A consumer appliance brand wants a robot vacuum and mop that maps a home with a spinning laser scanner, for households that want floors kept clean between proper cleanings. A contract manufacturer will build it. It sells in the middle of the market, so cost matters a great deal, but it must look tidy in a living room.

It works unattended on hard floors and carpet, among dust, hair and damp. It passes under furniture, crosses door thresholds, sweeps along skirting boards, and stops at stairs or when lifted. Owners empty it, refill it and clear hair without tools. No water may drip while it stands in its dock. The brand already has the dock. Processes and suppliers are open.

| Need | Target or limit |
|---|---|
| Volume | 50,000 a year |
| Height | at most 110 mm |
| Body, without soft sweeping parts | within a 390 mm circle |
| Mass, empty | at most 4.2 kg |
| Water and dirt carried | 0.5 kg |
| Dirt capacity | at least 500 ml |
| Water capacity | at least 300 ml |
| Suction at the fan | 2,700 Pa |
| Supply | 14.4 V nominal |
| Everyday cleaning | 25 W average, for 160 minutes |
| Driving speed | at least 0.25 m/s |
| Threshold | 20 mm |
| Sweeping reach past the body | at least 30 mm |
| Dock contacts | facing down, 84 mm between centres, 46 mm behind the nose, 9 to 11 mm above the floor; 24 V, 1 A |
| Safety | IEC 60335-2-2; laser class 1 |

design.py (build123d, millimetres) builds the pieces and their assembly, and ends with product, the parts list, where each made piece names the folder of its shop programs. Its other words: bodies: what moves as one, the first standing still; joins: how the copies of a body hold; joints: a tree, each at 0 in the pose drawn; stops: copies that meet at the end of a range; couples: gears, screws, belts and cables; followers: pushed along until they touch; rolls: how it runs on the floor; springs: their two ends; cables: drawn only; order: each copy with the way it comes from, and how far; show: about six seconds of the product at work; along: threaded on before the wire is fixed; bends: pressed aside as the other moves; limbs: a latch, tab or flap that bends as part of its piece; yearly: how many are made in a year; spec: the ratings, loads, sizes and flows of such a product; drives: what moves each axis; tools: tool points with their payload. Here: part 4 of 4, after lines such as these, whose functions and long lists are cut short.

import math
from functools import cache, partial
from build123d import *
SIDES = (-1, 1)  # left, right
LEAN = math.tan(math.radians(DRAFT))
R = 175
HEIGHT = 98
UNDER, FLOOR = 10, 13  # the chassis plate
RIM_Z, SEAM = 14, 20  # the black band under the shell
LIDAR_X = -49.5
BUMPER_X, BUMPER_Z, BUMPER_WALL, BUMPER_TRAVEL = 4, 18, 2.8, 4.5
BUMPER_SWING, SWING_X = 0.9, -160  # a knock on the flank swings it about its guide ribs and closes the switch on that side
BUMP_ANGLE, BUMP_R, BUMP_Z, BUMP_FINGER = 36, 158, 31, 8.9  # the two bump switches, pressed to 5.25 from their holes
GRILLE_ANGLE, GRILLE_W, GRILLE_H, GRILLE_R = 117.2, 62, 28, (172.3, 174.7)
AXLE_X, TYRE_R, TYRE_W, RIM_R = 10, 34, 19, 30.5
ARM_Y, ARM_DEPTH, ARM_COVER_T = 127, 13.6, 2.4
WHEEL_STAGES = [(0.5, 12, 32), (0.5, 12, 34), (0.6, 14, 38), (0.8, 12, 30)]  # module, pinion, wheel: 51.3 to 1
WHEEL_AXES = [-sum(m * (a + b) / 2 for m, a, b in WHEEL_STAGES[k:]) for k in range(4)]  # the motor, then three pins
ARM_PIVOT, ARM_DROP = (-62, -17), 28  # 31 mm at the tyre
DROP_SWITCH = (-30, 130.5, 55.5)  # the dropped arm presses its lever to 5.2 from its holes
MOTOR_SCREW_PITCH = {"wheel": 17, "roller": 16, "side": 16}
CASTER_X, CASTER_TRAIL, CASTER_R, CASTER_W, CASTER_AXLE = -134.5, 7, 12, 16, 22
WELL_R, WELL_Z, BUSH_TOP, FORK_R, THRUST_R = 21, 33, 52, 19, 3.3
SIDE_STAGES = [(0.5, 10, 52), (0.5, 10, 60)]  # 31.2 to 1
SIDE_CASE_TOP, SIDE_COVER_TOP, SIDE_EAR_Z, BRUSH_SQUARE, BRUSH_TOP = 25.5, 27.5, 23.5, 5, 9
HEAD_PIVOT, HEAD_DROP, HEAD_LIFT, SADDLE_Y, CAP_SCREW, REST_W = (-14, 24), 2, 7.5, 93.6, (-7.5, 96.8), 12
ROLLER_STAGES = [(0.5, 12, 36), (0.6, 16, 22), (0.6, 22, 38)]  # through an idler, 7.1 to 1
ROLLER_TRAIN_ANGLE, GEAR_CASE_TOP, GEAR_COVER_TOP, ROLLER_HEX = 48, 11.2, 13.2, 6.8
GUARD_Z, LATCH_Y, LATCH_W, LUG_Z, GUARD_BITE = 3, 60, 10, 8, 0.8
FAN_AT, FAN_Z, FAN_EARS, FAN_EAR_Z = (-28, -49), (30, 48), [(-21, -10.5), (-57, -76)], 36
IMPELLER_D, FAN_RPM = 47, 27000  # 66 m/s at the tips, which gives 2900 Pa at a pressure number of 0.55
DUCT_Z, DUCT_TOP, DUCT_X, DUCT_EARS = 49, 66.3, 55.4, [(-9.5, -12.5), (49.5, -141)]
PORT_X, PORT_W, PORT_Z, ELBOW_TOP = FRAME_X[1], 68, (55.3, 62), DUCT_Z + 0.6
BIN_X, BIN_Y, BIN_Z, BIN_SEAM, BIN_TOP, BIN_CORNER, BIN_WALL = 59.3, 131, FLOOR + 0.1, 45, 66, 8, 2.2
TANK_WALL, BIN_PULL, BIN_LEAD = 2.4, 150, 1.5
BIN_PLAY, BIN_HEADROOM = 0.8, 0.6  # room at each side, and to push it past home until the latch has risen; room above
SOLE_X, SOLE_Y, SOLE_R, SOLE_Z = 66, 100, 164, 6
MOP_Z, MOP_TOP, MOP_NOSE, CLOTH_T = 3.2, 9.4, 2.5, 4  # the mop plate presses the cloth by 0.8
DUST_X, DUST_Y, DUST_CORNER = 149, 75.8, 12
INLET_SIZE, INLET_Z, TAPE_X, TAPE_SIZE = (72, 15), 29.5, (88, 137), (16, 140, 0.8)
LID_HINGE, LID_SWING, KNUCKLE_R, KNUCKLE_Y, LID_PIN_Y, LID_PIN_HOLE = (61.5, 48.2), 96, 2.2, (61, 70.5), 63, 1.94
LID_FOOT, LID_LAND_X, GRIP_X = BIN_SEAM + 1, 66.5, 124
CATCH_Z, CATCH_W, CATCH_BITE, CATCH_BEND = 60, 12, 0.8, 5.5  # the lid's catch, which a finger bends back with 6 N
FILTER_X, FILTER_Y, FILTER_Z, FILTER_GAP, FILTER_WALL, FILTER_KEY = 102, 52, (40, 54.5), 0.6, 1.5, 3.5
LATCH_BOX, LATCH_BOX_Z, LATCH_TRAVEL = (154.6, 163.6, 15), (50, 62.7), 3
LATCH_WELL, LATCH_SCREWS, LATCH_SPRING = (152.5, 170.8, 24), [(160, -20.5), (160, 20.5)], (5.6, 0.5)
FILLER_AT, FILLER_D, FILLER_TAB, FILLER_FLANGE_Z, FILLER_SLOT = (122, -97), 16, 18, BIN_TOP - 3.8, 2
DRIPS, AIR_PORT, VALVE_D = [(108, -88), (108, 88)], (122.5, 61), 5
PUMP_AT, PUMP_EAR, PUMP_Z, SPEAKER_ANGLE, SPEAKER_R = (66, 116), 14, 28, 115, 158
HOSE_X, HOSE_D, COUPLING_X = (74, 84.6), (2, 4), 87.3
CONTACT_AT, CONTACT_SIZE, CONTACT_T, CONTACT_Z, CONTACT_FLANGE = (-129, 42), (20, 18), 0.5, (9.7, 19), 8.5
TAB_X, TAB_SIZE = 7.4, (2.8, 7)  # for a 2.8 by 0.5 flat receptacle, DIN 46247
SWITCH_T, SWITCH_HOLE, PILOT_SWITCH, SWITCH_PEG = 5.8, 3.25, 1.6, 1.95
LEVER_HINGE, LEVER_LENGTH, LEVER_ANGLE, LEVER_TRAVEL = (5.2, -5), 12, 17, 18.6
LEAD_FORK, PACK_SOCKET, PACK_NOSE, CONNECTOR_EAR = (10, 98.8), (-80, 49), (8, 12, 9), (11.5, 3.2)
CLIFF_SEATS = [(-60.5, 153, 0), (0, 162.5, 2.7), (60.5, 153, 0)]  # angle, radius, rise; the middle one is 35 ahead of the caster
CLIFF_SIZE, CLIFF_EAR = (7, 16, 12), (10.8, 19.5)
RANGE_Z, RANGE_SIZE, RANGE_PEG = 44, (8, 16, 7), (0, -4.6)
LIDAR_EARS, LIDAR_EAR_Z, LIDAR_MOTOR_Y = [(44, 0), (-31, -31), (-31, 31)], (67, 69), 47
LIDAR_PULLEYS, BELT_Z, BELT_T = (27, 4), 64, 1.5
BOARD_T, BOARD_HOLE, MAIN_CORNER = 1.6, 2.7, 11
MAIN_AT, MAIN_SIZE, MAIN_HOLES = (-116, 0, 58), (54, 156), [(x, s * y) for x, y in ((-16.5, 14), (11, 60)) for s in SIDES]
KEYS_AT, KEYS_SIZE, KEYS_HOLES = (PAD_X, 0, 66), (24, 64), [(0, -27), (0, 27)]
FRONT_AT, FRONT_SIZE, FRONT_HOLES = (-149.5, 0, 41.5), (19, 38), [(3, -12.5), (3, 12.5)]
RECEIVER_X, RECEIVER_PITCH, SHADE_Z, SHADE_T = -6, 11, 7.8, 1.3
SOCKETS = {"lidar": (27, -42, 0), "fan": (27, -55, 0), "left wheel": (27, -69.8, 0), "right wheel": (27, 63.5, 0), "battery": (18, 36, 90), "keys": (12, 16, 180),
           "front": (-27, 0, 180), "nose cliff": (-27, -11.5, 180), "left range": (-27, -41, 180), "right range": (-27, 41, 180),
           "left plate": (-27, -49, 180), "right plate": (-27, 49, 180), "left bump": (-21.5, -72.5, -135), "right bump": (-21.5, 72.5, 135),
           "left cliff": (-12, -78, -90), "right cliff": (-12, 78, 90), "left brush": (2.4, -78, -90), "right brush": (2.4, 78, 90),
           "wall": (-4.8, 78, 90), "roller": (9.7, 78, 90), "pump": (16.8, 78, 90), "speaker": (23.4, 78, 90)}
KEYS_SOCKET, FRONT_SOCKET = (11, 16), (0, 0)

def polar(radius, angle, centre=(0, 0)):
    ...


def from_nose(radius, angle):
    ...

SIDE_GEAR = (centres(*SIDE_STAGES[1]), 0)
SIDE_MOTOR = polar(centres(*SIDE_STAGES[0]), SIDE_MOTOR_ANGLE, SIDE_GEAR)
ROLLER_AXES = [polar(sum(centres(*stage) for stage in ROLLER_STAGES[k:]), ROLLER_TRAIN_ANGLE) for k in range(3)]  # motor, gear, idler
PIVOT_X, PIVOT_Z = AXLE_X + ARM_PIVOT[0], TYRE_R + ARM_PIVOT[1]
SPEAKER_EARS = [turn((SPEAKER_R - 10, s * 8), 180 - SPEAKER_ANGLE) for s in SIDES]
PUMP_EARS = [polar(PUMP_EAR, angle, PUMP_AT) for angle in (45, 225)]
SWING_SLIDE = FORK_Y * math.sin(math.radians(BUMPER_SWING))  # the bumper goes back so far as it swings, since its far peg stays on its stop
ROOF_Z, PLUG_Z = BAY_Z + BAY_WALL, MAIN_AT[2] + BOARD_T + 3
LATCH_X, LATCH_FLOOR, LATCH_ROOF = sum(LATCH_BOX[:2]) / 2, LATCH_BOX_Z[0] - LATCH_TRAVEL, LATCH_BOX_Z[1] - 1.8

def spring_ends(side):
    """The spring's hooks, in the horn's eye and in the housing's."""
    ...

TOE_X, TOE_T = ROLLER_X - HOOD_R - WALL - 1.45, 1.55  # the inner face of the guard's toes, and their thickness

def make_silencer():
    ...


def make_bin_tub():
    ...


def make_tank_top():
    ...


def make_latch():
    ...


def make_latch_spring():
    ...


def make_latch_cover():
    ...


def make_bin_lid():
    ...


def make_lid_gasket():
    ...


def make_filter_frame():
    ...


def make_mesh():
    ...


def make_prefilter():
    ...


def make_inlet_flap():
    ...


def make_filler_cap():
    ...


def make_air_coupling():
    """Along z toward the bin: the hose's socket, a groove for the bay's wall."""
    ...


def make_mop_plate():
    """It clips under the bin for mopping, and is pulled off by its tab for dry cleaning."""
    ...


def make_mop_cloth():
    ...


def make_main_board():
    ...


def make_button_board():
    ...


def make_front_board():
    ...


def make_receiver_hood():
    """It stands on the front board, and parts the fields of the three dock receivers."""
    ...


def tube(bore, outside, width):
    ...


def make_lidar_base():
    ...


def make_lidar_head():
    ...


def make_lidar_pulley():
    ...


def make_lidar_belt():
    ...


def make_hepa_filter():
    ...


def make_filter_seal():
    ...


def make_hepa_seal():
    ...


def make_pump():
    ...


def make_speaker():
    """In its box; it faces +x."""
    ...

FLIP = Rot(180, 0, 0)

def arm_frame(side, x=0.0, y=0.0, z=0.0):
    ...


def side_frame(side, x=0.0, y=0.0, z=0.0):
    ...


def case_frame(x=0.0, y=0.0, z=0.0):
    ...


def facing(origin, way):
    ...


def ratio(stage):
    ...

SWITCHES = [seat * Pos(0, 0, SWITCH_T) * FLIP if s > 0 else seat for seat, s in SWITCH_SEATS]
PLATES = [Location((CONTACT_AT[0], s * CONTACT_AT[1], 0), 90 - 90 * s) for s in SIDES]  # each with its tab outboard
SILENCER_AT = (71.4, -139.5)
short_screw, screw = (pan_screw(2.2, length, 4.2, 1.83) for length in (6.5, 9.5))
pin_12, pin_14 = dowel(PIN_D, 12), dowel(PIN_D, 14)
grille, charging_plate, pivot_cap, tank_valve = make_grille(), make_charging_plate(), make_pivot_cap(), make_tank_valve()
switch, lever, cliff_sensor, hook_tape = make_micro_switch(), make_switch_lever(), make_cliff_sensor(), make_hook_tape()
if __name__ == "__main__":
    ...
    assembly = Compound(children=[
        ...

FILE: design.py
        Pos(*SILENCER_AT, (FLOOR + DUCT_Z - 0.5) / 2) * Rot(90, GRILLE_ANGLE - 90, 0) * make_silencer(),  # Silencer-1
        Pos(*PUMP_AT) * make_pump(),  # Pump-1
        *[Pos(x, y, PUMP_Z + 1.6) * short_screw for x, y in PUMP_EARS],  # Pump screw
        facing((COUPLING_X, *AIR_PORT), (1, 0, 0)) * make_air_coupling(),  # Air coupling-1
        facing((HOSE_X[0], *AIR_PORT), (1, 0, 0)) * tube(*HOSE_D, HOSE_X[1] - HOSE_X[0]),  # Air hose-1
        Rot(0, 0, 180 - SPEAKER_ANGLE) * Pos(SPEAKER_R, 0) * make_speaker(),  # Speaker-1
        *[Pos(x, y, SEAM + 1.6) * short_screw for x, y in SPEAKER_EARS],  # Speaker screw

        Pos(LIDAR_X, 0) * make_lidar_base(),  # Lidar base-1
        Pos(LIDAR_X, 0) * make_lidar_head(),  # Lidar head-1
        Pos(LIDAR_X, LIDAR_MOTOR_Y) * make_lidar_pulley(),  # Lidar pulley-1
        Pos(LIDAR_X, 0) * make_lidar_belt(),  # Lidar belt-1
        *[Pos(LIDAR_X + x, y, LIDAR_EAR_Z[1] + 1.8) * screw for x, y in LIDAR_EARS],  # Lidar screw
        Pos(*MAIN_AT) * make_main_board(),  # Main board-1
        *[Pos(*MAIN_AT) * Pos(x, y, BOARD_T) * short_screw for x, y in MAIN_HOLES],  # Main board screw
        Pos(*KEYS_AT) * make_button_board(),  # Button board-1
        *[Pos(*KEYS_AT) * Pos(x, y) * FLIP * short_screw for x, y in KEYS_HOLES],  # Button board screw
        Pos(*FRONT_AT) * make_front_board(),  # Front board-1
        Pos(*FRONT_AT) * Pos(0, 0, BOARD_T) * make_receiver_hood(),  # Receiver hood-1
        *[Pos(*FRONT_AT) * Pos(x, y, BOARD_T + SHADE_T) * screw for x, y in FRONT_HOLES],  # Front board screw

        Location() * make_bin_tub(),  # Bin tub-1
        Location() * make_tank_top(),  # Tank top-1
        Pos(*FILLER_AT, BIN_TOP) * make_filler_cap(),  # Filler cap-1
        *[Pos(x, y, SOLE_Z) * tank_valve for x, y in DRIPS],  # Tank valve
        facing((BIN_X + BIN_WALL + (BIN_SEAM - INLET_Z - 0.8) * LEAN, 0, INLET_Z + 0.8), (1, 0, LEAN)) * make_inlet_flap(),  # Inlet flap-1
        Pos(0, 0, BIN_SEAM) * make_lid_gasket(),  # Lid gasket-1
        Location() * make_mop_plate(),  # Mop plate-1
        *[Pos(x, 0, MOP_Z) * hook_tape for x in TAPE_X],  # Hook tape
        Location() * make_mop_cloth(),  # Mop cloth-1
        Location() * make_latch(),  # Latch-1
        Pos(LATCH_X, 0, LATCH_FLOOR) * make_latch_spring(),  # Latch spring-1
        Location() * make_latch_cover(),  # Latch cover-1
        *[Pos(x, y, BIN_TOP - 2) * screw for x, y in LATCH_SCREWS],  # Latch screw
        Location() * make_bin_lid(),  # Bin lid-1
        *[facing((LID_HINGE[0], s * LID_PIN_Y, LID_HINGE[1]), (0, s, 0)) * pin_14 for s in SIDES],  # Lid pin
        Location() * make_filter_frame(),  # Filter frame-1
        Pos(0, 0, LID_FOOT + 1) * make_filter_seal(),  # Filter seal-1
        Pos(0, 0, FILTER_Z[0] + 1.5) * make_mesh(),  # Mesh-1
        Pos(0, 0, FILTER_Z[0] + 2) * make_prefilter(),  # Prefilter-1
        Pos(0, 0, FILTER_Z[0] + 5) * make_hepa_filter(),  # HEPA filter-1
        Pos(0, 0, LID_FOOT + 1) * make_hepa_seal(),  # HEPA seal-1
    ])


# ---------------------------------------------------------------- the product

HANDS = ((1, -1, "Left", "left"), (2, 1, "Right", "right"))


def copies(name, *numbers):
    return [f"{name}-{n}" for n in numbers]


def share(name, count, n):
    """The copies of the left (1) or right (2) module."""
    return copies(name, *range((n - 1) * count + 1, n * count + 1))


def made(name, material, finish, folder=None, **more):
    return {name: {"folder": folder or name.lower().replace(" ", "_"), "material": material, "finish": finish, **more}}


def unit(bought, finish, material, **grams):
    return {name.replace("_", " "): {"bought": bought, "finish": finish, "material": material, "grams": mass} for name, mass in grams.items()}


def standard(bought, *names):
    return {name: {"bought": bought} for name in names}


def tapped(thread, pitch, spacing):
    return [{"male": False, "d": thread, "pitch": pitch, "from": [0, s * spacing / 2, 0], "to": [0, s * spacing / 2, -3.5]} for s in SIDES]


def point(frame):
    return [round(v, 3) for v in frame.position]


def hinge(name, on, at, axis, **more):
    return {"name": name, "type": "hinge", "on": on, "moves": name, "at": list(at), "axis": list(axis), **more}


def geared(rpm, stages):
    """Degrees a second at the end of a gear train."""
    return round(6 * rpm / abs(math.prod(map(ratio, stages))))


def put(names, way=None, travel=40, **more):
    names = [names] if isinstance(names, str) else names
    return {"put": names, **({"from": list(way), "travel": travel} if way else {}), **more}


def group(name, *steps):
    return {"group": name, "steps": list(steps)}


WHITE, BLACK, GREY, SMOKED, NATURAL = "#f4f4f2 plastic", "#161616 plastic", "#55585c plastic", "#34343a plastic", "#ecebe0 plastic"
POM, UP, DOWN = "acetal (POM)", (0, 0, 1), (0, 0, -1)

pieces = {
    **made("Chassis", "PC-ABS V0", BLACK), **made("Upper shell", "PC-ABS", WHITE), **made("Top plate", "PC-ABS", WHITE),
    **made("Button pad", "silicone", "#c9cacc plastic"), **made("Turret guard", "PC-ABS", WHITE), **made("Turret disc", "aluminium 5052-H32", "aluminium"),
    **made("Grille", "ABS", BLACK), **made("Battery hatch", "PC-ABS V0", BLACK), **made("Battery pad", "foam", "black rubber"),
    **made("Charging plate", "brass C260", "nickel"),
    **made("Bumper", "PC-ABS", WHITE), **made("Window", "PC", "#1d1d20 plastic", flexible=True), **made("Rub strip", "TPU", "black rubber"), **made("Bumper strip", "PC-ABS", BLACK),
    **made("Caster fork", POM, BLACK), **made("Caster wheel", POM, NATURAL), **made("Caster stem", "cold-heading steel C10C", "zinc steel"),
    **made("Stem clip", POM, NATURAL, flexible=True), **made("Receiver hood", "ABS", BLACK),
    **made("Wheel pinion", "brass C360", "brass"), **made("First wheel gear", POM, NATURAL), **made("Second wheel gear", POM, NATURAL),
    **made("Third wheel gear", POM, NATURAL), **made("Wheel output gear", POM, NATURAL), **made("Wheel shaft", "stainless steel 303", "stainless steel"),
    **made("Wheel", "PA6-GF30", GREY), **made("Tyre", "TPU", "black rubber"), **made("Wheel spring", "spring steel", "steel"),
    **made("Side gear case", "PC-ABS", BLACK), **made("Side pinion", "brass C360", "brass"), **made("Side gear", POM, NATURAL), **made("Side output gear", POM, NATURAL),
    **made("Felt washer", "felt", "grey felt"), **made("Side brush", "TPU", "#222222 plastic"),
    **made("Brush housing", "PC-ABS", BLACK), **made("Brush guard", "ABS", GREY), **made("Scraper", "rubber EPDM", "black rubber"),
    **made("Throat seal", "rubber EPDM", "black rubber"), **made("Inlet frame", "ABS", BLACK), **made("Inlet seal", "foam", "black rubber"),
    **made("Roller gear case", "PC-ABS", BLACK), **made("Roller gear cover", "PC-ABS", BLACK), **made("Roller pinion", "brass C360", "brass"),
    **made("Roller gear", POM, NATURAL), **made("Roller idler", POM, NATURAL), **made("Roller drive gear", POM, NATURAL),
    **made("Roller core", "ABS", GREY), **made("Roller blade", "rubber EPDM", "grey rubber"), **made("Roller cap", POM, GREY), **made("Pivot cap", POM, NATURAL),
    **made("Blower gasket", "foam", "black rubber"), **made("Exhaust elbow", "rubber EPDM", "black rubber"), **made("Air duct", "PC-ABS", BLACK),
    **made("Duct cover", "PC-ABS", BLACK), **made("Port seal", "foam", "black rubber"), **made("Silencer", "foam", "black rubber"), **made("Air coupling", "silicone", "grey rubber"),
    **made("Main board", "FR4", "green plastic"), **made("Button board", "FR4", "green plastic"), **made("Front board", "FR4", "green plastic"),
    **made("Bin tub", "PC", SMOKED), **made("Tank top", "PC", SMOKED), **made("Bin lid", "PC", SMOKED), **made("Filler cap", "silicone", "grey rubber"),
    **made("Lid gasket", "foam", "black rubber"), **made("Inlet flap", "rubber EPDM", "grey rubber"), **made("Mop plate", "ABS", GREY), **made("Mop cloth", "fabric", "#6f7378 fabric"),
    **made("Latch", POM, GREY), **made("Latch spring", "stainless steel 304", "stainless steel"), **made("Latch cover", "PC-ABS", BLACK),
    **made("Filter frame", "ABS", GREY), **made("Mesh", "fabric", "white fabric"), **made("Prefilter", "foam", "black rubber"),
    **standard("TAPPING 2.2x6.5", "Plate screw", "Contact screw", "Sensor screw", "Pump screw", "Speaker screw", "Main board screw",
               "Button board screw", "Connector screw", "Range screw"),
    **standard("TAPPING 2.2x9.5", "Strip screw", "Leaf screw", "Arm screw", "Side case screw", "Hood screw", "Gear cover screw", "Cap screw",
               "Blower screw", "Duct screw", "Lidar screw", "Latch screw", "Front board screw"),
    **standard("TAPPING 2x11", "Bump switch screw", "Drop switch screw"), **standard("TAPPING 2.9x9.5", "Shell screw", "Hatch screw", "Housing screw"),
    # The machine screws have a locking patch
    **standard("ISO7045 M2x4", "Side motor screw"), **standard("ISO7045 M2.5x5", "Roller motor screw"), **standard("ISO7045 M3x5", "Wheel motor screw"),
    **standard("ISO7045 M3x8", "Hub screw"), **standard("ISO2338 2x12", "Roller gear pin"), **standard("ISO2338 2x14", "Side gear pin", "Wheel gear pin"),
    **standard("ISO2338 3x22", "Caster axle"), **standard("ISO2338 4x60", "Pivot pin"),
    **standard("BEARING 686", "Wheel bearing outer ring", "Wheel bearing inner ring"), **standard("BEARING 688", "Roller bearing outer ring", "Roller bearing inner ring"),
    **unit("grooved pin ISO 8740 2 x 14", "stainless steel", "stainless steel 303", Lid_pin=0.33), **unit("spacer 6.1 x 8 x 2.5", "steel", "steel", Bearing_spacer=0.4),
    **unit("oiled sintered bronze bush 2 x 4 x 4", "bronze", "sintered bronze", Idler_bush=0.26),
    # Every electric unit is bought with its lead and a keyed plug on it
    **unit("DC motor 370, 12 V 0.5 A, 4200 rpm, with Hall encoder, lead and plug", "zinc steel", "steel", Wheel_motor=58, Wheel_rotor=3),
    **unit("DC motor 500, 12 V 0.15 A, 5500 rpm, with lead and plug", "zinc steel", "steel", Side_motor=44, Side_rotor=0.7),
    **unit("DC motor 385, 14.4 V 0.8 A, 8500 rpm, with lead and plug", "zinc steel", "steel", Roller_motor=74, Roller_rotor=1.4),
    **unit("brushless blower motor 14.4 V 30 W, 27000 rpm, 2700 Pa, with scroll, impeller and driver", BLACK, "PBT-GF30", Blower=125, Impeller=30),
    **unit("laser distance scanner 5 V 2 W, class 1, with belt motor", BLACK, "PC-ABS", Lidar_base=110, Lidar_head=68, Lidar_pulley=1),
    **unit("drive belt 1.5 square x 190", "black rubber", "rubber NBR", Lidar_belt=0.6),  # free inside length; it is stretched onto the pulleys
    **unit("lithium-ion pack 4S2P 18650, 14.4 V 5200 mAh, with protection board and thermistor", "#2a5caa plastic", "PVC", Battery=410),
    **unit("lever micro switch 30 V 0.1 A, with lead", BLACK, "PBT-GF30", Micro_switch=1),
    **unit("blind-mate battery connector 5-way 7 A, with lead and plug", BLACK, "PA6", Pack_connector=3),
    **unit("flat receptacle 2.8 x 0.5 DIN 46247, crimped on its lead", "nickel", "brass", Receptacle=0.3),
    **unit("infrared cliff sensor 3.3 V 20 mA, with lead and plug", BLACK, "PC", Cliff_sensor=3),
    **unit("infrared distance sensor 3.3 V 20 mA, 10 to 100 mm, with lead and plug", BLACK, "PC", Range_sensor=2.5),
    **unit("diaphragm air pump 5 V 0.6 W, with lead and plug", "zinc steel", "steel", Pump=24),
    **unit("silicone hose 2 x 4", "grey rubber", "silicone", Air_hose=0.12),
    **unit("silicone cross-slit valve 5 mm, opens at 2 kPa", "grey rubber", "silicone", Tank_valve=0.13),
    **unit("self-adhesive hook tape 16 x 140", BLACK, "PA6", Hook_tape=0.8), **unit("self-adhesive foam tape 1 x 5", "black rubber", "foam", Filter_seal=0.15, HEPA_seal=0.14),
    **unit("boxed loudspeaker 8 ohm 1 W, with lead and plug", BLACK, "ABS", Speaker=14),
    **unit("pleated HEPA filter 98.2 x 34.7 x 9.5", "white paper", "paper", HEPA_filter=9),
    **unit("nylon filament tuft 66 long", "#3a3a3a plastic", "PA6", Bristle_tuft=0.4),
    **unit("nylon strip brush 140 x 10", "#303030 plastic", "PA6", Bristle_strip=1.8),
}
pieces["Switch lever"] = {**pieces["Micro switch"], "finish": "stainless steel", "material": "stainless spring steel 301", "grams": 0.1}
pieces["Wheel motor"]["threads"] = tapped(3, 0.5, MOTOR_SCREW_PITCH["wheel"])
pieces["Roller motor"]["threads"] = tapped(2.5, 0.45, MOTOR_SCREW_PITCH["roller"])
pieces["Side motor"]["threads"] = tapped(2, 0.4, MOTOR_SCREW_PITCH["side"])

bodies = {
    "chassis": ["Chassis-1"],
    "bumper": ["Bumper-1", "Window-1", "Rub strip-1", "Bumper strip-1", *copies("Strip screw", *range(1, 7))],
    "caster": ["Caster fork-1", "Caster stem-1", "Stem clip-1", "Caster axle-1"], "caster wheel": ["Caster wheel-1"],
    "head": ["Brush housing-1", "Brush guard-1", "Scraper-1", "Roller gear case-1", "Roller gear cover-1", "Roller motor-1", "Roller cap-1",
             "Roller bearing outer ring-1", "Roller bearing inner ring-2",
             *(copy for name in ("Hood screw", "Gear cover screw", "Roller motor screw", "Roller gear pin") for copy in copies(name, 1, 2))],
    "roller": ["Roller drive gear-1", "Roller bearing inner ring-1", "Roller core-1", "Roller bearing outer ring-2", *copies("Roller blade", 1, 2), *copies("Bristle strip", 1, 2)],
    "roller idler": ["Roller idler-1", "Idler bush-1"], "roller gear": ["Roller gear-1"], "roller rotor": ["Roller rotor-1", "Roller pinion-1"],
    "fan": ["Impeller-1"], "lidar": ["Lidar head-1"], "lidar pulley": ["Lidar pulley-1"],
    "bin": ["Bin tub-1", "Tank top-1", "Filler cap-1", "Inlet flap-1", "Lid gasket-1", "Mop plate-1", "Mop cloth-1", "Latch spring-1", "Latch cover-1", *copies("Tank valve", 1, 2),
            *copies("Hook tape", 1, 2), *copies("Latch screw", 1, 2), *copies("Lid pin", 1, 2)],
    "latch": ["Latch-1"], "lid": ["Bin lid-1", "Filter frame-1", "Filter seal-1", "Mesh-1", "Prefilter-1", "HEPA filter-1", "HEPA seal-1"],
}

# Pins and bearings that are pressed into plastic only push in lightly: blind holes, ribs and shoulders shut them in
joins = [
    ["Turret disc-1", "Turret guard-1", "glue"], ["Battery pad-1", "Battery hatch-1", "glue"], ["Window-1", "Bumper-1", "weld"], ["Rub strip-1", "Bumper-1", "glue"],
    ["Caster stem-1", "Caster fork-1", "press"], ["Caster axle-1", "Caster fork-1", "press"], ["Stem clip-1", "Caster stem-1", "snap"],
    ["Throat seal-1", "Brush housing-1", "glue"], ["Throat seal-1", "Inlet frame-1", "glue"], ["Inlet seal-1", "Inlet frame-1", "glue"],
    ["Idler bush-1", "Roller idler-1", "press"], ["Brush guard-1", "Brush housing-1", "snap"], ["Scraper-1", "Brush guard-1", "glue"],
    ["Roller pinion-1", "Roller rotor-1", "glue"], ["Roller bearing outer ring-1", "Roller gear case-1", "press"], ["Roller bearing inner ring-1", "Roller drive gear-1", "press"],
    ["Roller bearing outer ring-2", "Roller core-1", "press"], ["Roller bearing inner ring-2", "Roller cap-1", "press"],
    ["Exhaust elbow-1", "Blower-1", "press"], ["Air hose-1", "Pump-1", "press"], ["Air hose-1", "Air coupling-1", "press"],
    ["Blower gasket-1", "Air duct-1", "glue"], ["Duct cover-1", "Air duct-1", "weld"], ["Port seal-1", "Air duct-1", "glue"], ["Silencer-1", "Chassis-1", "glue"],
    ["Tank top-1", "Bin tub-1", "weld"], ["Filler cap-1", "Tank top-1", "press"], ["Lid gasket-1", "Bin tub-1", "glue"],
    ["Mesh-1", "Filter frame-1", "glue"], ["Prefilter-1", "Filter frame-1", "press"], ["HEPA seal-1", "HEPA filter-1", "glue"], ["HEPA seal-1", "Filter frame-1", "press"],
    ["Filter seal-1", "Filter frame-1", "glue"], ["Filter seal-1", "Bin lid-1", "press"], ["Mop plate-1", "Bin tub-1", "snap"],
    ["Inlet flap-1", "Bin tub-1", "glue"],  # along its top edge only: the air bends the rest open
    *(["Mop cloth-1", tape, "glue"] for tape in copies("Hook tape", 1, 2)),  # the cloth only clings to the hooks, and peels off for washing
]

case_axis, forward = (0, 1, 0), (0, -1, 0)  # the roller turns as the wheels do, and sweeps toward the bin
joints = [
    {"name": "bumper", "type": "turn-slide", "on": "chassis", "moves": "bumper", "at": [SWING_X, 0, BUMP_Z], "axis": [1, 0, 0], "about": list(UP),
     "range": {"slide": [0, BUMPER_TRAVEL], "turn": [-BUMPER_SWING, BUMPER_SWING]}, "after": {"bumper.slide": SWING_SLIDE}},
    hinge("caster", "chassis", (CASTER_X, 0, WELL_Z), UP), hinge("caster wheel", "caster", (CASTER_X + CASTER_TRAIL, 0, CASTER_R), (0, -1, 0)),
    # The head lies on the floor by its weight, and drops below 0 only over a hollow or when the robot is lifted; its trunnions carry it, and the bellows flexes with it
    hinge("head", "chassis", (HEAD_PIVOT[0], 0, HEAD_PIVOT[1]), (0, -1, 0), range=[-HEAD_DROP, HEAD_LIFT], holds_by="load", lifted=True),
    hinge("roller", "head", point(case_frame()), forward),
    *(hinge(name, "head", point(case_frame(x, y, 6)), forward) for name, (x, y) in zip(("roller rotor", "roller gear", "roller idler"), ROLLER_AXES)),
    hinge("fan", "chassis", (*FAN_AT, FAN_Z[0]), UP),
    hinge("lidar", "chassis", (LIDAR_X, 0, BELT_Z), UP), hinge("lidar pulley", "chassis", (LIDAR_X, LIDAR_MOTOR_Y, BELT_Z), UP),
    {"name": "bin", "type": "slide", "on": "chassis", "moves": "bin", "at": [R, 0, BIN_SEAM], "axis": [1, 0, 0], "range": [-BIN_PLAY, BIN_PULL], "comes_out": True,
     "after": {"latch": LATCH_TRAVEL}, "holds_by": ["Latch-1", "Upper shell-1"]},
    {"name": "latch", "type": "slide", "on": "bin", "moves": "latch", "at": [LATCH_X, 0, LATCH_BOX_Z[0]], "axis": list(DOWN), "range": [0, LATCH_TRAVEL]},
    hinge("lid", "bin", (LID_HINGE[0], 0, LID_HINGE[1]), (0, -1, 0), range=[0, LID_SWING], after={"latch": LATCH_TRAVEL, "bin": BIN_PULL, "lid catch": CATCH_BEND},
          holds_by=["Bin lid-1", "Tank top-1"]),
]
limbs = [{"name": "lid catch", "of": "Tank top-1", "box": [[DUST_X, -CATCH_W / 2 - 0.5, LATCH_FLOOR + 0.5], [DUST_X + 4, CATCH_W / 2 + 0.5, BIN_TOP + 0.5]],
          "at": [DUST_X + 2.4, 0, LATCH_FLOOR + 0.5], "axis": [0, 1, 0], "range": [0, CATCH_BEND]}]
stops = [
    {"joint": "bumper.slide", "at": 0, "between": ["Bumper strip-1", "Chassis-1"]}, {"joint": "bumper.slide", "at": BUMPER_TRAVEL, "between": ["Bumper-1", "Chassis-1"]},
    {"joint": "head", "at": -HEAD_DROP, "between": ["Brush housing-1", "Chassis-1"]}, {"joint": "head", "at": HEAD_LIFT, "between": ["Brush guard-1", "Chassis-1"]},
    {"joint": "bin", "at": -BIN_PLAY, "between": ["Bin tub-1", "Chassis-1"]},
    {"joint": "latch", "at": 0, "between": ["Latch-1", "Latch cover-1"]}, {"joint": "latch", "at": LATCH_TRAVEL, "between": ["Latch-1", "Tank top-1"]},
    {"joint": "lid", "at": 0, "between": ["Bin lid-1", "Bin tub-1"]}, {"joint": "lid", "at": LID_SWING, "between": ["Bin lid-1", "Bin tub-1"]},
]
couples = [
    {"follows": "roller idler", "drive": "roller", "ratio": ratio(ROLLER_STAGES[2]), "between": ["Roller idler-1", "Roller drive gear-1"]},
    {"follows": "roller gear", "drive": "roller idler", "ratio": ratio(ROLLER_STAGES[1]), "between": ["Roller gear-1", "Roller idler-1"]},
    {"follows": "roller rotor", "drive": "roller gear", "ratio": ratio(ROLLER_STAGES[0]), "between": ["Roller pinion-1", "Roller gear-1"]},
    {"follows": "lidar pulley", "drive": "lidar", "between": ["Lidar pulley-1", "Lidar head-1"], "belt": "Lidar belt-1"},
]
springs = [{"copy": "Latch spring-1", "from": ["bin", [LATCH_X, 0, LATCH_FLOOR]], "to": ["latch", [LATCH_X, 0, LATCH_ROOF]]}]
bends = [["Air coupling-1", "Tank top-1"], ["Throat seal-1", "Brush housing-1"], ["Port seal-1", "Bin lid-1"]]
followers = []
drives = [
    {"joint": "roller", "by": ["Roller motor-1", "Roller rotor-1"], "rated": 0.05, "peak": 0.14, "speed": geared(8500, ROLLER_STAGES)},
    {"joint": "fan", "by": ["Blower-1", "Impeller-1"], "rated": 0.0074, "peak": 0.012, "speed": FAN_RPM * 6},
    {"joint": "lidar", "by": ["Lidar base-1", "Lidar pulley-1"], "rated": 0.005, "peak": 0.015, "speed": 300 * 6},
]
modules = []

for n, s, Hand, hand in HANDS:
    arm, cover, housing, leaf = (f"{Hand} {name}-1" for name in ("wheel arm", "arm cover", "wheel housing", "leaf spring"))
    side_cover, out, inward = f"{Hand} side cover-1", (0, s, 0), (0, -s, 0)
    outer_rings, inner_rings = share("Wheel bearing outer ring", 2, n), share("Wheel bearing inner ring", 2, n)
    train = [f"{name}-{n}" for name in ("Wheel pinion", "First wheel gear", "Second wheel gear", "Third wheel gear", "Wheel output gear")]
    train_joints = [f"{hand} {name}" for name in ("rotor", "first gear", "second gear", "third gear", "wheel")]
    pieces.update({**made(arm[:-2], "PA6-GF30", BLACK), **made(cover[:-2], "PA6-GF30", BLACK), **made(housing[:-2], "PC-ABS", BLACK), **made(side_cover[:-2], "PC-ABS", BLACK),
                   **made(leaf[:-2], "stainless spring steel 301", "stainless steel", flexible=True)})
    bodies.update({
        f"{hand} arm": [arm, cover, f"Wheel motor-{n}", *share("Arm screw", 3, n), *share("Wheel motor screw", 2, n), *share("Wheel gear pin", 3, n), *outer_rings],
        train_joints[0]: [f"Wheel rotor-{n}", train[0]], **{joint: [gear] for joint, gear in zip(train_joints[1:4], train[1:4])},
        train_joints[4]: [f"Wheel shaft-{n}", train[4], f"Wheel-{n}", f"Tyre-{n}", f"Hub screw-{n}", f"Bearing spacer-{n}", *inner_rings],
        f"{hand} brush": [f"Side output gear-{n}", f"Side brush-{n}", *share("Bristle tuft", 3, n)],
        f"{hand} brush gear": [f"Side gear-{n}"], f"{hand} brush rotor": [f"Side rotor-{n}", f"Side pinion-{n}"]})
    joins += [[f"Pivot pin-{n}", housing, "press"], [train[0], f"Wheel rotor-{n}", "glue"], [train[4], f"Wheel shaft-{n}", "press"], [f"Tyre-{n}", f"Wheel-{n}", "overmould"],
              *([copy, arm, "press"] for copy in outer_rings + share("Wheel gear pin", 3, n)), *([copy, f"Wheel shaft-{n}", "press"] for copy in inner_rings),
              [f"Side pinion-{n}", f"Side rotor-{n}", "glue"], [f"Side gear pin-{n}", f"Side gear case-{n}", "press"], [f"Felt washer-{n}", f"Side gear case-{n}", "glue"], [f"Side brush-{n}", f"Side output gear-{n}", "snap"],
              *([f"Side brush-{n}", copy, "overmould"] for copy in share("Bristle tuft", 3, n)),
              [f"Roller gear pin-{n}", "Roller gear case-1", "press"], [f"Roller blade-{n}", "Roller core-1", "glue"], [f"Bristle strip-{n}", "Roller core-1", "glue"],
              [f"Tank valve-{n}", "Bin tub-1", "press"], [f"Lid pin-{n}", "Bin tub-1", "press"], [f"Hook tape-{n}", "Mop plate-1", "glue"],
              [f"Receptacle-{n}", f"Charging plate-{n}", "press"]]
    joints += [hinge(f"{hand} arm", "chassis", (PIVOT_X, s * ARM_Y, PIVOT_Z), (0, 1, 0), range=[0, ARM_DROP], lifted=True),
               *(hinge(name, f"{hand} arm", point(arm_frame(s, x)), (0, -1, 0)) for name, x in zip(train_joints, (*WHEEL_AXES, 0))),
               *(hinge(f"{hand} {name}", "chassis", point(side_frame(s, x, y, 19)), (0, 0, s))
                 for name, (x, y) in (("brush", (0, 0)), ("brush gear", SIDE_GEAR), ("brush rotor", SIDE_MOTOR)))]
    stops += [{"joint": f"{hand} arm", "at": 0, "between": [arm, housing]}, {"joint": f"{hand} arm", "at": ARM_DROP, "between": [cover, housing]}]
    couples += [{"follows": train_joints[k], "drive": train_joints[k + 1], "ratio": ratio(WHEEL_STAGES[k]), "between": train[k:k + 2]} for k in (3, 2, 1, 0)]
    couples += [{"follows": f"{hand} brush gear", "drive": f"{hand} brush", "ratio": ratio(SIDE_STAGES[1]), "between": [f"Side gear-{n}", f"Side output gear-{n}"]},
                {"follows": f"{hand} brush rotor", "drive": f"{hand} brush gear", "ratio": ratio(SIDE_STAGES[0]), "between": [f"Side pinion-{n}", f"Side gear-{n}"]}]
    springs.append({"copy": f"Wheel spring-{n}", "from": [f"{hand} arm", list(spring_ends(s)[0])], "to": ["chassis", list(spring_ends(s)[1])]})
    bends.append([leaf, "Bumper-1"])
    for name, k, finger in ((f"{hand} bump lever", n, "Bumper-1"), (f"{hand} drop lever", n + 2, cover)):
        bodies[name] = [f"Switch lever-{k}"]
        joints.append(hinge(name, "chassis", point(SWITCHES[k - 1] * Pos(*LEVER_HINGE, SWITCH_T / 2)), (0, 0, -s), range=[0, LEVER_TRAVEL]))
        stops += [{"joint": name, "at": at, "between": [f"Switch lever-{k}", f"Micro switch-{k}"]} for at in (0, LEVER_TRAVEL)]
        followers.append({"joint": name, "between": [f"Switch lever-{k}", finger], "toward": -1})
    drives += [{"joint": f"{hand} wheel", "by": [f"Wheel motor-{n}", f"Wheel rotor-{n}"], "rated": 0.2, "peak": 0.6, "speed": geared(4200, WHEEL_STAGES)},
               {"joint": f"{hand} brush", "by": [f"Side motor-{n}", f"Side rotor-{n}"], "rated": 0.04, "peak": 0.12, "speed": geared(5500, SIDE_STAGES)}]
    modules += [
        group(f"{hand} shaft", put(f"Wheel shaft-{n}"), put([outer_rings[1], inner_rings[1]], inward, 25), put(train[4], out, 10)),
        group(f"{hand} tyre", put(f"Wheel-{n}"), put(f"Tyre-{n}", in_place="poured")),
        # The second bearing is pressed on by both its rings at once, with the shaft backed, so that no force goes through its balls
        group(f"{hand} gearbox", put(arm), put(f"@{hand} shaft", out), put(f"Bearing spacer-{n}", inward), put([outer_rings[0], inner_rings[0]], inward),
              put(share("Wheel gear pin", 3, n), out), put([f"Wheel motor-{n}", f"Wheel rotor-{n}"], inward, 50),
              put(share("Wheel motor screw", 2, n), out), put(train[0], out),
              *(put(gear, out) for gear in train[1:4]), put(cover, out), put(share("Arm screw", 3, n), out), put(f"@{hand} tyre", inward), put(f"Hub screw-{n}", inward)),
        group(f"{hand} module", put(housing), put(f"@{hand} gearbox", DOWN, 80), put(f"Pivot pin-{n}", out, 65), put(f"Wheel spring-{n}", UP),
              put([f"Micro switch-{n + 2}", f"Switch lever-{n + 2}"], UP), put(f"Drop switch screw-{n}", UP)),
        group(f"{hand} brush motor", put([f"Side motor-{n}", f"Side rotor-{n}"]), put(f"Side pinion-{n}", DOWN, 10), put(side_cover, DOWN, 15),
              put(share("Side motor screw", 2, n), DOWN, 15)),
        group(f"{hand} brush drive", put(f"Side gear case-{n}"), put(f"Side gear pin-{n}", UP), put(f"Side output gear-{n}", UP), put(f"Side gear-{n}", UP),
              put(f"@{hand} brush motor", UP)),
        group(f"{hand} contact", put(f"Charging plate-{n}"), put(f"Receptacle-{n}", out, 10)),
        group(f"{hand} brush", put(share("Bristle tuft", 3, n)), put(f"Side brush-{n}", in_place="poured")),
    ]

order = [
    *modules,
    group("roller motor", put(["Roller motor-1", "Roller rotor-1"]), put("Roller pinion-1", case_axis, 10)),
    group("idler", put("Roller idler-1"), put("Idler bush-1", case_axis, 10)),
    group("brush head", put("Brush housing-1"), put("Roller gear case-1", case_axis), put(copies("Hood screw", 1, 2), case_axis),
          put(["Roller bearing outer ring-1", "Roller bearing inner ring-1"], case_axis), put(copies("Roller gear pin", 1, 2), case_axis),
          put("@roller motor", (0, -1, 0), 15), put(copies("Roller motor screw", 1, 2), case_axis), put("Roller drive gear-1", case_axis), put("Roller gear-1", case_axis),
          put("@idler", case_axis), put("Roller gear cover-1", case_axis), put(copies("Gear cover screw", 1, 2), case_axis),
          *(put(copy, (1, 0, 0), 15) for copy in ("Throat seal-1", "Inlet frame-1", "Inlet seal-1"))),
    group("roller", put("Roller core-1"), put(["Roller bearing outer ring-2", "Roller bearing inner ring-2"], (0, -1, 0)), put("Roller cap-1", (0, -1, 0)),
          *(put(copy, (*polar(1, angle - ROLLER_TRAIN_ANGLE)[:1], 0, polar(1, angle - ROLLER_TRAIN_ANGLE)[1]), 20)
            for copy, angle in (("Roller blade-1", 0), ("Bristle strip-1", -90), ("Roller blade-2", 180), ("Bristle strip-2", 90)))),
    group("guard", put("Brush guard-1"), put("Scraper-1", DOWN, 10)),
    group("caster", put("Caster fork-1"), put("Caster stem-1", DOWN), put("Stem clip-1", (-1, 0, 0), 10), put("Caster wheel-1", DOWN), put("Caster axle-1", (0, 1, 0))),
    group("blower", put(["Blower-1", "Impeller-1"]), put("Exhaust elbow-1", (1, 0, 0), 25)),
    group("duct", put("Air duct-1"), put("Duct cover-1", UP), put("Blower gasket-1", DOWN, 10), put("Port seal-1", (1, 0, 0), 10)),
    group("lidar", put(["Lidar base-1", "Lidar head-1", "Lidar pulley-1"]), put("Lidar belt-1", in_place="wound")),
    group("pump", put("Pump-1"), put("Air hose-1", (1, 0, 0), 10), put("Air coupling-1", (1, 0, 0), 10)),
    group("turret", put("Turret guard-1"), put("Turret disc-1", UP, 10)),
    group("top", put("Top plate-1"), put("Button pad-1", DOWN, 10), put("Upper shell-1", DOWN, 70), put(copies("Plate screw", *range(1, 9)), DOWN),
          put("Button board-1", DOWN), put(copies("Button board screw", 1, 2), DOWN)),
    group("bumper", put("Bumper-1"), put("Window-1", (-1, 0, 0), 150), put("Rub strip-1", (-1, 0, 0), 130)),
    group("hatch", put("Battery hatch-1"), put("Battery pad-1", UP, 10)),
    group("HEPA", put("HEPA filter-1"), put("HEPA seal-1", UP, 15)),
    group("filter", put("Filter frame-1"), put("Mesh-1", UP), put("Prefilter-1", UP), put("@HEPA", UP), put("Filter seal-1", UP, 15)),
    group("lid", put("Bin lid-1"), put("@filter", DOWN)),
    group("bin", put("Bin tub-1"), put(copies("Tank valve", 1, 2), UP, 70), put("Tank top-1", UP), put("Inlet flap-1", path=[[5, 0, 0], [0, 0, 50]]),
          put("Lid gasket-1", path=[[0, 0, 2], [-2, 0, 0], [0, 0, 25]]), put("@lid", path=[[0, 0, 6], [-2, 0, 0], [0, 0, 30]]), put("Lid pin-1", (0, -1, 0), 20), put("Lid pin-2", (0, 1, 0), 20),
          put("Filler cap-1", UP), put("Latch spring-1", UP), put("Latch-1", UP), put("Latch cover-1", UP), put(copies("Latch screw", 1, 2), UP)),
    group("mop", put("Mop plate-1"), put(copies("Hook tape", 1, 2), DOWN, 10), put("Mop cloth-1", DOWN, 10)),
    put("Chassis-1"),
    put(copies("Cliff sensor", 1, 2, 3), UP), put(copies("Sensor screw", 1, 2, 3), UP), put("Pack connector-1", UP), put(copies("Connector screw", 1, 2), UP),
    put(["@left contact", "@right contact"], UP), put(copies("Contact screw", 1, 2, 3, 4), UP),
    put(["Left leaf spring-1", "Right leaf spring-1"], UP), put(copies("Leaf screw", 1, 2), UP),
    put(["Micro switch-1", "Switch lever-1"], UP), put(["Micro switch-2", "Switch lever-2"], UP), put(copies("Bump switch screw", 1, 2), UP),
    put(copies("Range sensor", 1, 2, 3), UP), put(copies("Range screw", 1, 2, 3), UP), put("@caster", DOWN, 50),
    put("@brush head", UP, 80), put(copies("Pivot cap", 1, 2), UP), put(copies("Cap screw", 1, 2), UP),
    put("@left module", UP, 80), put("@right module", UP, 80), put(copies("Housing screw", *range(1, 7)), UP),
    put("@left brush drive", UP, 70), put("@right brush drive", UP, 70), put(copies("Side case screw", 1, 2, 3, 4), UP),
    put("@blower", UP, 60), put(copies("Blower screw", 1, 2), UP), put("Silencer-1", UP, 60), put("@duct", UP), put(copies("Duct screw", 1, 2), UP),
    put("@pump", UP, 60), put(copies("Pump screw", 1, 2), UP), put("Speaker-1", UP, 60), put(copies("Speaker screw", 1, 2), UP),
    put("Front board-1", UP), put("Receiver hood-1", UP), put(copies("Front board screw", 1, 2), UP), put("Main board-1", UP), put(copies("Main board screw", 1, 2, 3, 4), UP),
    put("@lidar", UP), put("@turret", UP), put(copies("Lidar screw", 1, 2, 3), UP),
    put("@bin", (1, 0, 0), BIN_PULL),
    put(copies("Grille", 1, 2), UP, 60), put("@top", UP, 90), put(copies("Shell screw", *range(1, 7)), DOWN, 60),
    put("@bumper", (-1, 0, 0), 190), put("Bumper strip-1", DOWN, 20), put(copies("Strip screw", *range(1, 7)), DOWN, 20),
    put("Battery-1", DOWN, 50), put("@hatch", DOWN, 10), put(copies("Hatch screw", 1, 2, 3, 4), DOWN, 20),
    put("@roller", path=[[0, -5.5, 0], [0, 0, -45]]), put("@guard", turn={"at": [TOE_X + 1.15, 0, LUG_Z + 0.15], "axis": [0, 1, 0], "angle": 18}, path=[[-1.2, 0, 0], [0, 0, -25]]),
    put("@mop", DOWN, 15),
    put(copies("Felt washer", 1, 2), DOWN, 15), put("@left brush", DOWN, 15), put("@right brush", DOWN, 15),
]


def lead(diameter, colour, *corners, end="chassis", bend=3.2):
    """A cable from corner to corner, bent at so many diameters; it may end on another body."""
    corners = [Vector(corner) for corner in corners]
    ways = [(b - a).normalized() for a, b in zip(corners, corners[1:])]
    marks = [(corners[0], ways[0])]
    for corner, before, after in zip(corners[1:], ways, ways[1:]):
        tangent = bend * diameter * math.tan(math.radians(before.get_angle(after)) / 2)
        marks += [(corner - before * tangent, before), (corner + after * tangent, after)]
    through = [["chassis", [round(v, 2) for v in place], [round(v, 3) for v in way]] for place, way in (*marks, (corners[-1], ways[-1]))]
    through[-1][0] = end
    return {"d": diameter, "finish": f"{colour} rubber", "through": through}


def pair(width, *corners, end="chassis"):
    """A red and a black core side by side."""
    cable = lead(width, "red", *corners, end=end, bend=2)
    ways = [Vector(way) for *_, way in cable["through"]]
    across = [ways[0].cross(Vector(UP)).normalized()]
    for before, after in zip(ways, ways[1:]):
        angle = before.get_angle(after)
        across.append(across[-1].rotate(Axis((0, 0, 0), before.cross(after)), angle) if angle > 0.5 else across[-1])
    return [{"d": width / 2, "finish": f"{colour} rubber",
             "through": [[body, [round(v, 2) for v in Vector(place) + aside * side * width / 4], way] for (body, place, way), aside in zip(cable["through"], across)]}
            for side, colour in zip(SIDES, ("red", "black"))]


def plug(socket, run, along=0.0):
    """Where a lead leaves a socket of the main board, and the end of its first straight run."""
    x, y, angle = SOCKETS[socket]
    mouth = polar(along, angle + 90, (MAIN_AT[0] + x, y))
    return [(*polar(reach, angle, mouth), PLUG_Z) for reach in (-0.5, run)]

# Rails: VBAT, 14.4 V from the pack through a 6.3 A fuse; dock, 24 V, 1 A, from the charging plates through a 1.5 A fuse to the charger, which starts by itself.
#        VMOTOR, 3.4 A at full suction, from VBAT through the main switch. 5 V, 2 A, stepped down from the pack or the dock; 3.3 V, 1 A, from 5 V.
#        The power key or the dock starts 5 V and the controller holds it on; switched off, the robot takes under 50 microamperes.
# Wheel motors: VMOTOR, one H-bridge each, limited to 0.9 A; their encoders and the drop switches: 3.3 V, controller inputs (wheel leads).
# Side motors, 0.5 A peak, each with a resettable fuse, and roller motor, 2 A peak: VMOTOR, low-side switches with shunts that show a jam.
# Blower: VMOTOR, 2.1 A, its own driver, with PWM in and a speed pulse out. Scanner: 5 V, 0.4 A, serial data. Pump: 5 V, low-side switch. Speaker: amplifier.
# Cliff and distance sensors: 3.3 V, analogue inputs; dock receivers and bump switches: 3.3 V, controller inputs.
# There are no brakes and no stop button: the drop switches and the power key stop every drive, and the main switch opens when the controller is reset.
# Plugs, all JST: pack XH 5, blower XH 4, wheels PH 6, front board PH 5, scanner PH 4, charging plates PH 3 (the lead in the middle way), side motors PH 2,
#        roller motor ZE 2, pump GH 2, keys SH 6, cliff and distance sensors SH 3, speaker and bump switches SH 2
cables = [
    *pair(3.2, *plug("battery", PACK_SOCKET[1] - SOCKETS["battery"][1]), (PACK_SOCKET[0] - PACK_NOSE[0] / 2 - 2.2, PACK_SOCKET[1], PLUG_Z)),
    lead(2.4, "black", *plug("lidar", 7), (-72, -39, 59.5), (LIDAR_X - 14, -39, 59.5)),
    *pair(3, *plug("fan", 9), (-62, -68, 60), (-62, -68, 21), (-58, -51, 21), (FAN_AT[0] - 18.5, FAN_AT[1], 21)),
    *pair(2, *plug("front", 6.5), (FRONT_AT[0], 0, FRONT_AT[2] + BOARD_T + 6)),
    *pair(1.6, *plug("nose cliff", 4.5), (-146, -20.4, 54), (-146, -20.4, 37), (-CLIFF_SEATS[1][1], 0, 37), (-CLIFF_SEATS[1][1], 0, UNDER + CLIFF_SIZE[2] + CLIFF_SEATS[1][2])),
    *pair(1.6, *plug("wall", 10), (-101, 111, 60), (-81, 130, 60), (-81, 130, RANGE_Z + RANGE_SIZE[2])),
    # The lead to the keys lies in a loop, so that the top comes away far enough to be unplugged
    *pair(1.4, *plug("keys", 5), (-109, 22, 69.5), (-100, 30, 69.5), (-100, 66, 69.5), (-114, 66, 69.5), (-114, KEYS_SOCKET[1], 69), (KEYS_AT[0] + KEYS_SOCKET[0], KEYS_SOCKET[1], 69)),
    *pair(2.2, *plug("roller", 7), (-102, 86, 68.5), (-80, 86, 68.5), (-60, 73, 67), (-32, 64, 54), (-23, 28, 42.5), (-8.6, 28, 42.2), (-8.6, 39.3, 42.2), end="head"),
    *pair(1.8, *plug("pump", 17), (-80, 97, 66), (36, 99.2, 66), (51.5, 102, 44), (51.5, 108, PUMP_Z + 7), (PUMP_AT[0] - 9, PUMP_AT[1] - 4.4, PUMP_Z + 7)),
    *pair(1.8, *plug("speaker", 13), (-75, 100, 63.5), (40, 98.2, 63.5), (53, 114, 58), (55, 126, 44), (64.4, 138.2, 36)),
]
for n, s, _, hand in HANDS:
    tags = [point(side_frame(s, *SIDE_MOTOR, SIDE_COVER_TOP + 22.5) * Pos(0, k * s * 12.5)) for k in SIDES]
    cliff = from_nose(CLIFF_SEATS[2][1], -s * CLIFF_SEATS[2][0])
    x, y, z = point(PLATES[n - 1] * Pos(TAB_X, CONTACT_SIZE[1] / 2 + CONTACT_FLANGE + 6.1, CONTACT_Z[1] + 0.5))
    cables += [
        lead(2.8, "black", *plug(f"{hand} wheel", 12), (-41, s * 93.5, 67), (AXLE_X + WHEEL_AXES[0], s * 93, 42.7), end=f"{hand} arm"),
        *pair(1.6, *plug(f"{hand} wheel", 7, s * 5), (-56, s * 101, 57), (-36, s * 114, 61), (-25, s * 123, 63), (DROP_SWITCH[0] + 4, s * DROP_SWITCH[1], 59)),
        lead(1.2, "red", *plug(f"{hand} brush", 7, -s), (*tags[0][:2], 58), tags[0]), lead(1.2, "black", *plug(f"{hand} brush", 7, s), (*tags[1][:2], 57), tags[1]),
        *pair(1.6, *plug(f"{hand} cliff", 9), (-111, s * 106, 40), (-94, s * 126, 33), (*cliff, 31), (*cliff, UNDER + CLIFF_SIZE[2])),
        *pair(1.2, *plug(f"{hand} bump", 2.3), (-135, s * 76, 48), (*from_nose(BUMP_R - 4, -s * BUMP_ANGLE), BUMP_Z + 3.4)),
        *pair(1.6, *plug(f"{hand} range", 5.5), (-148.5, s * 46, RANGE_Z + RANGE_SIZE[2])),
        lead(1.4, "red" if s > 0 else "black", *plug(f"{hand} plate", 5), (-146, s * 60, 56), (-137, s * 71, 50), (x, y + s * 5, 36), (x, y + s * 5, z), (x, y, z)),
    ]

working = {"left brush": 720, "right brush": 720, "roller": 1440, "fan": 2160, "lidar": 1080}
product = {
    "name": "Lidar robot vacuum and mop",
    "yearly": 50000,
    "pieces": pieces, "bodies": bodies, "joins": joins, "joints": joints, "stops": stops, "couples": couples, "springs": springs, "bends": bends,
    "limbs": limbs, "followers": followers, "drives": drives, "cables": cables, "order": order,
    "rolls": {"along": [-1, 0, 0], "wheels": [["left wheel", "Tyre-1"], ["right wheel", "Tyre-2"], ["caster wheel", "Caster wheel-1"]]},
    "tools": [{"on": "Bin tub-1", "at": [110, 0, 30], "payload_kg": 0.5}],  # a full tank and a full bin
    "show": [
        {"move": {"roll": 260, **working}, "seconds": 2, "steady": True},
        {"move": {"bumper.slide": SWING_SLIDE, "bumper.turn": BUMPER_SWING}, "seconds": 0.2},
        {"move": {"bumper.slide": BUMPER_TRAVEL, "bumper.turn": 0, "head": HEAD_LIFT}, "seconds": 0.3},
        {"move": {"roll": 0, "bumper.slide": 0, "head": 0, "caster": 180, **{joint: 2 * angle for joint, angle in working.items()}}, "seconds": 2, "steady": True},
        {"move": {"left arm": ARM_DROP, "right arm": ARM_DROP}, "seconds": 0.5},
        {"move": {"left arm": 0, "right arm": 0, "latch": LATCH_TRAVEL}, "seconds": 0.5},
        {"move": {"bin": BIN_PULL}, "seconds": 0.8},
        {"move": {"lid catch": CATCH_BEND}, "seconds": 0.2},
        {"move": {"lid": 70}, "seconds": 0.6},
    ],
    "spec": {"size": [None, None, HEIGHT], "grams": 3800, "volts": 14.4, "watts": 25, "run_hours": 2.67,
             "flows": [{"of": "air", "bar": 0.027, "in": [BIN_X + 6, 0, sum(PORT_Z) / 2], "out": [*polar(R - 6, GRILLE_ANGLE - 180), SEAM + GRILLE_H / 2], "bore": 6},
                       {"of": "water", "bar": 0.05, "in": [*FILLER_AT, BIN_SEAM + 8], "out": [*DRIPS[0], SOLE_Z + 1], "bore": 1}]},
}
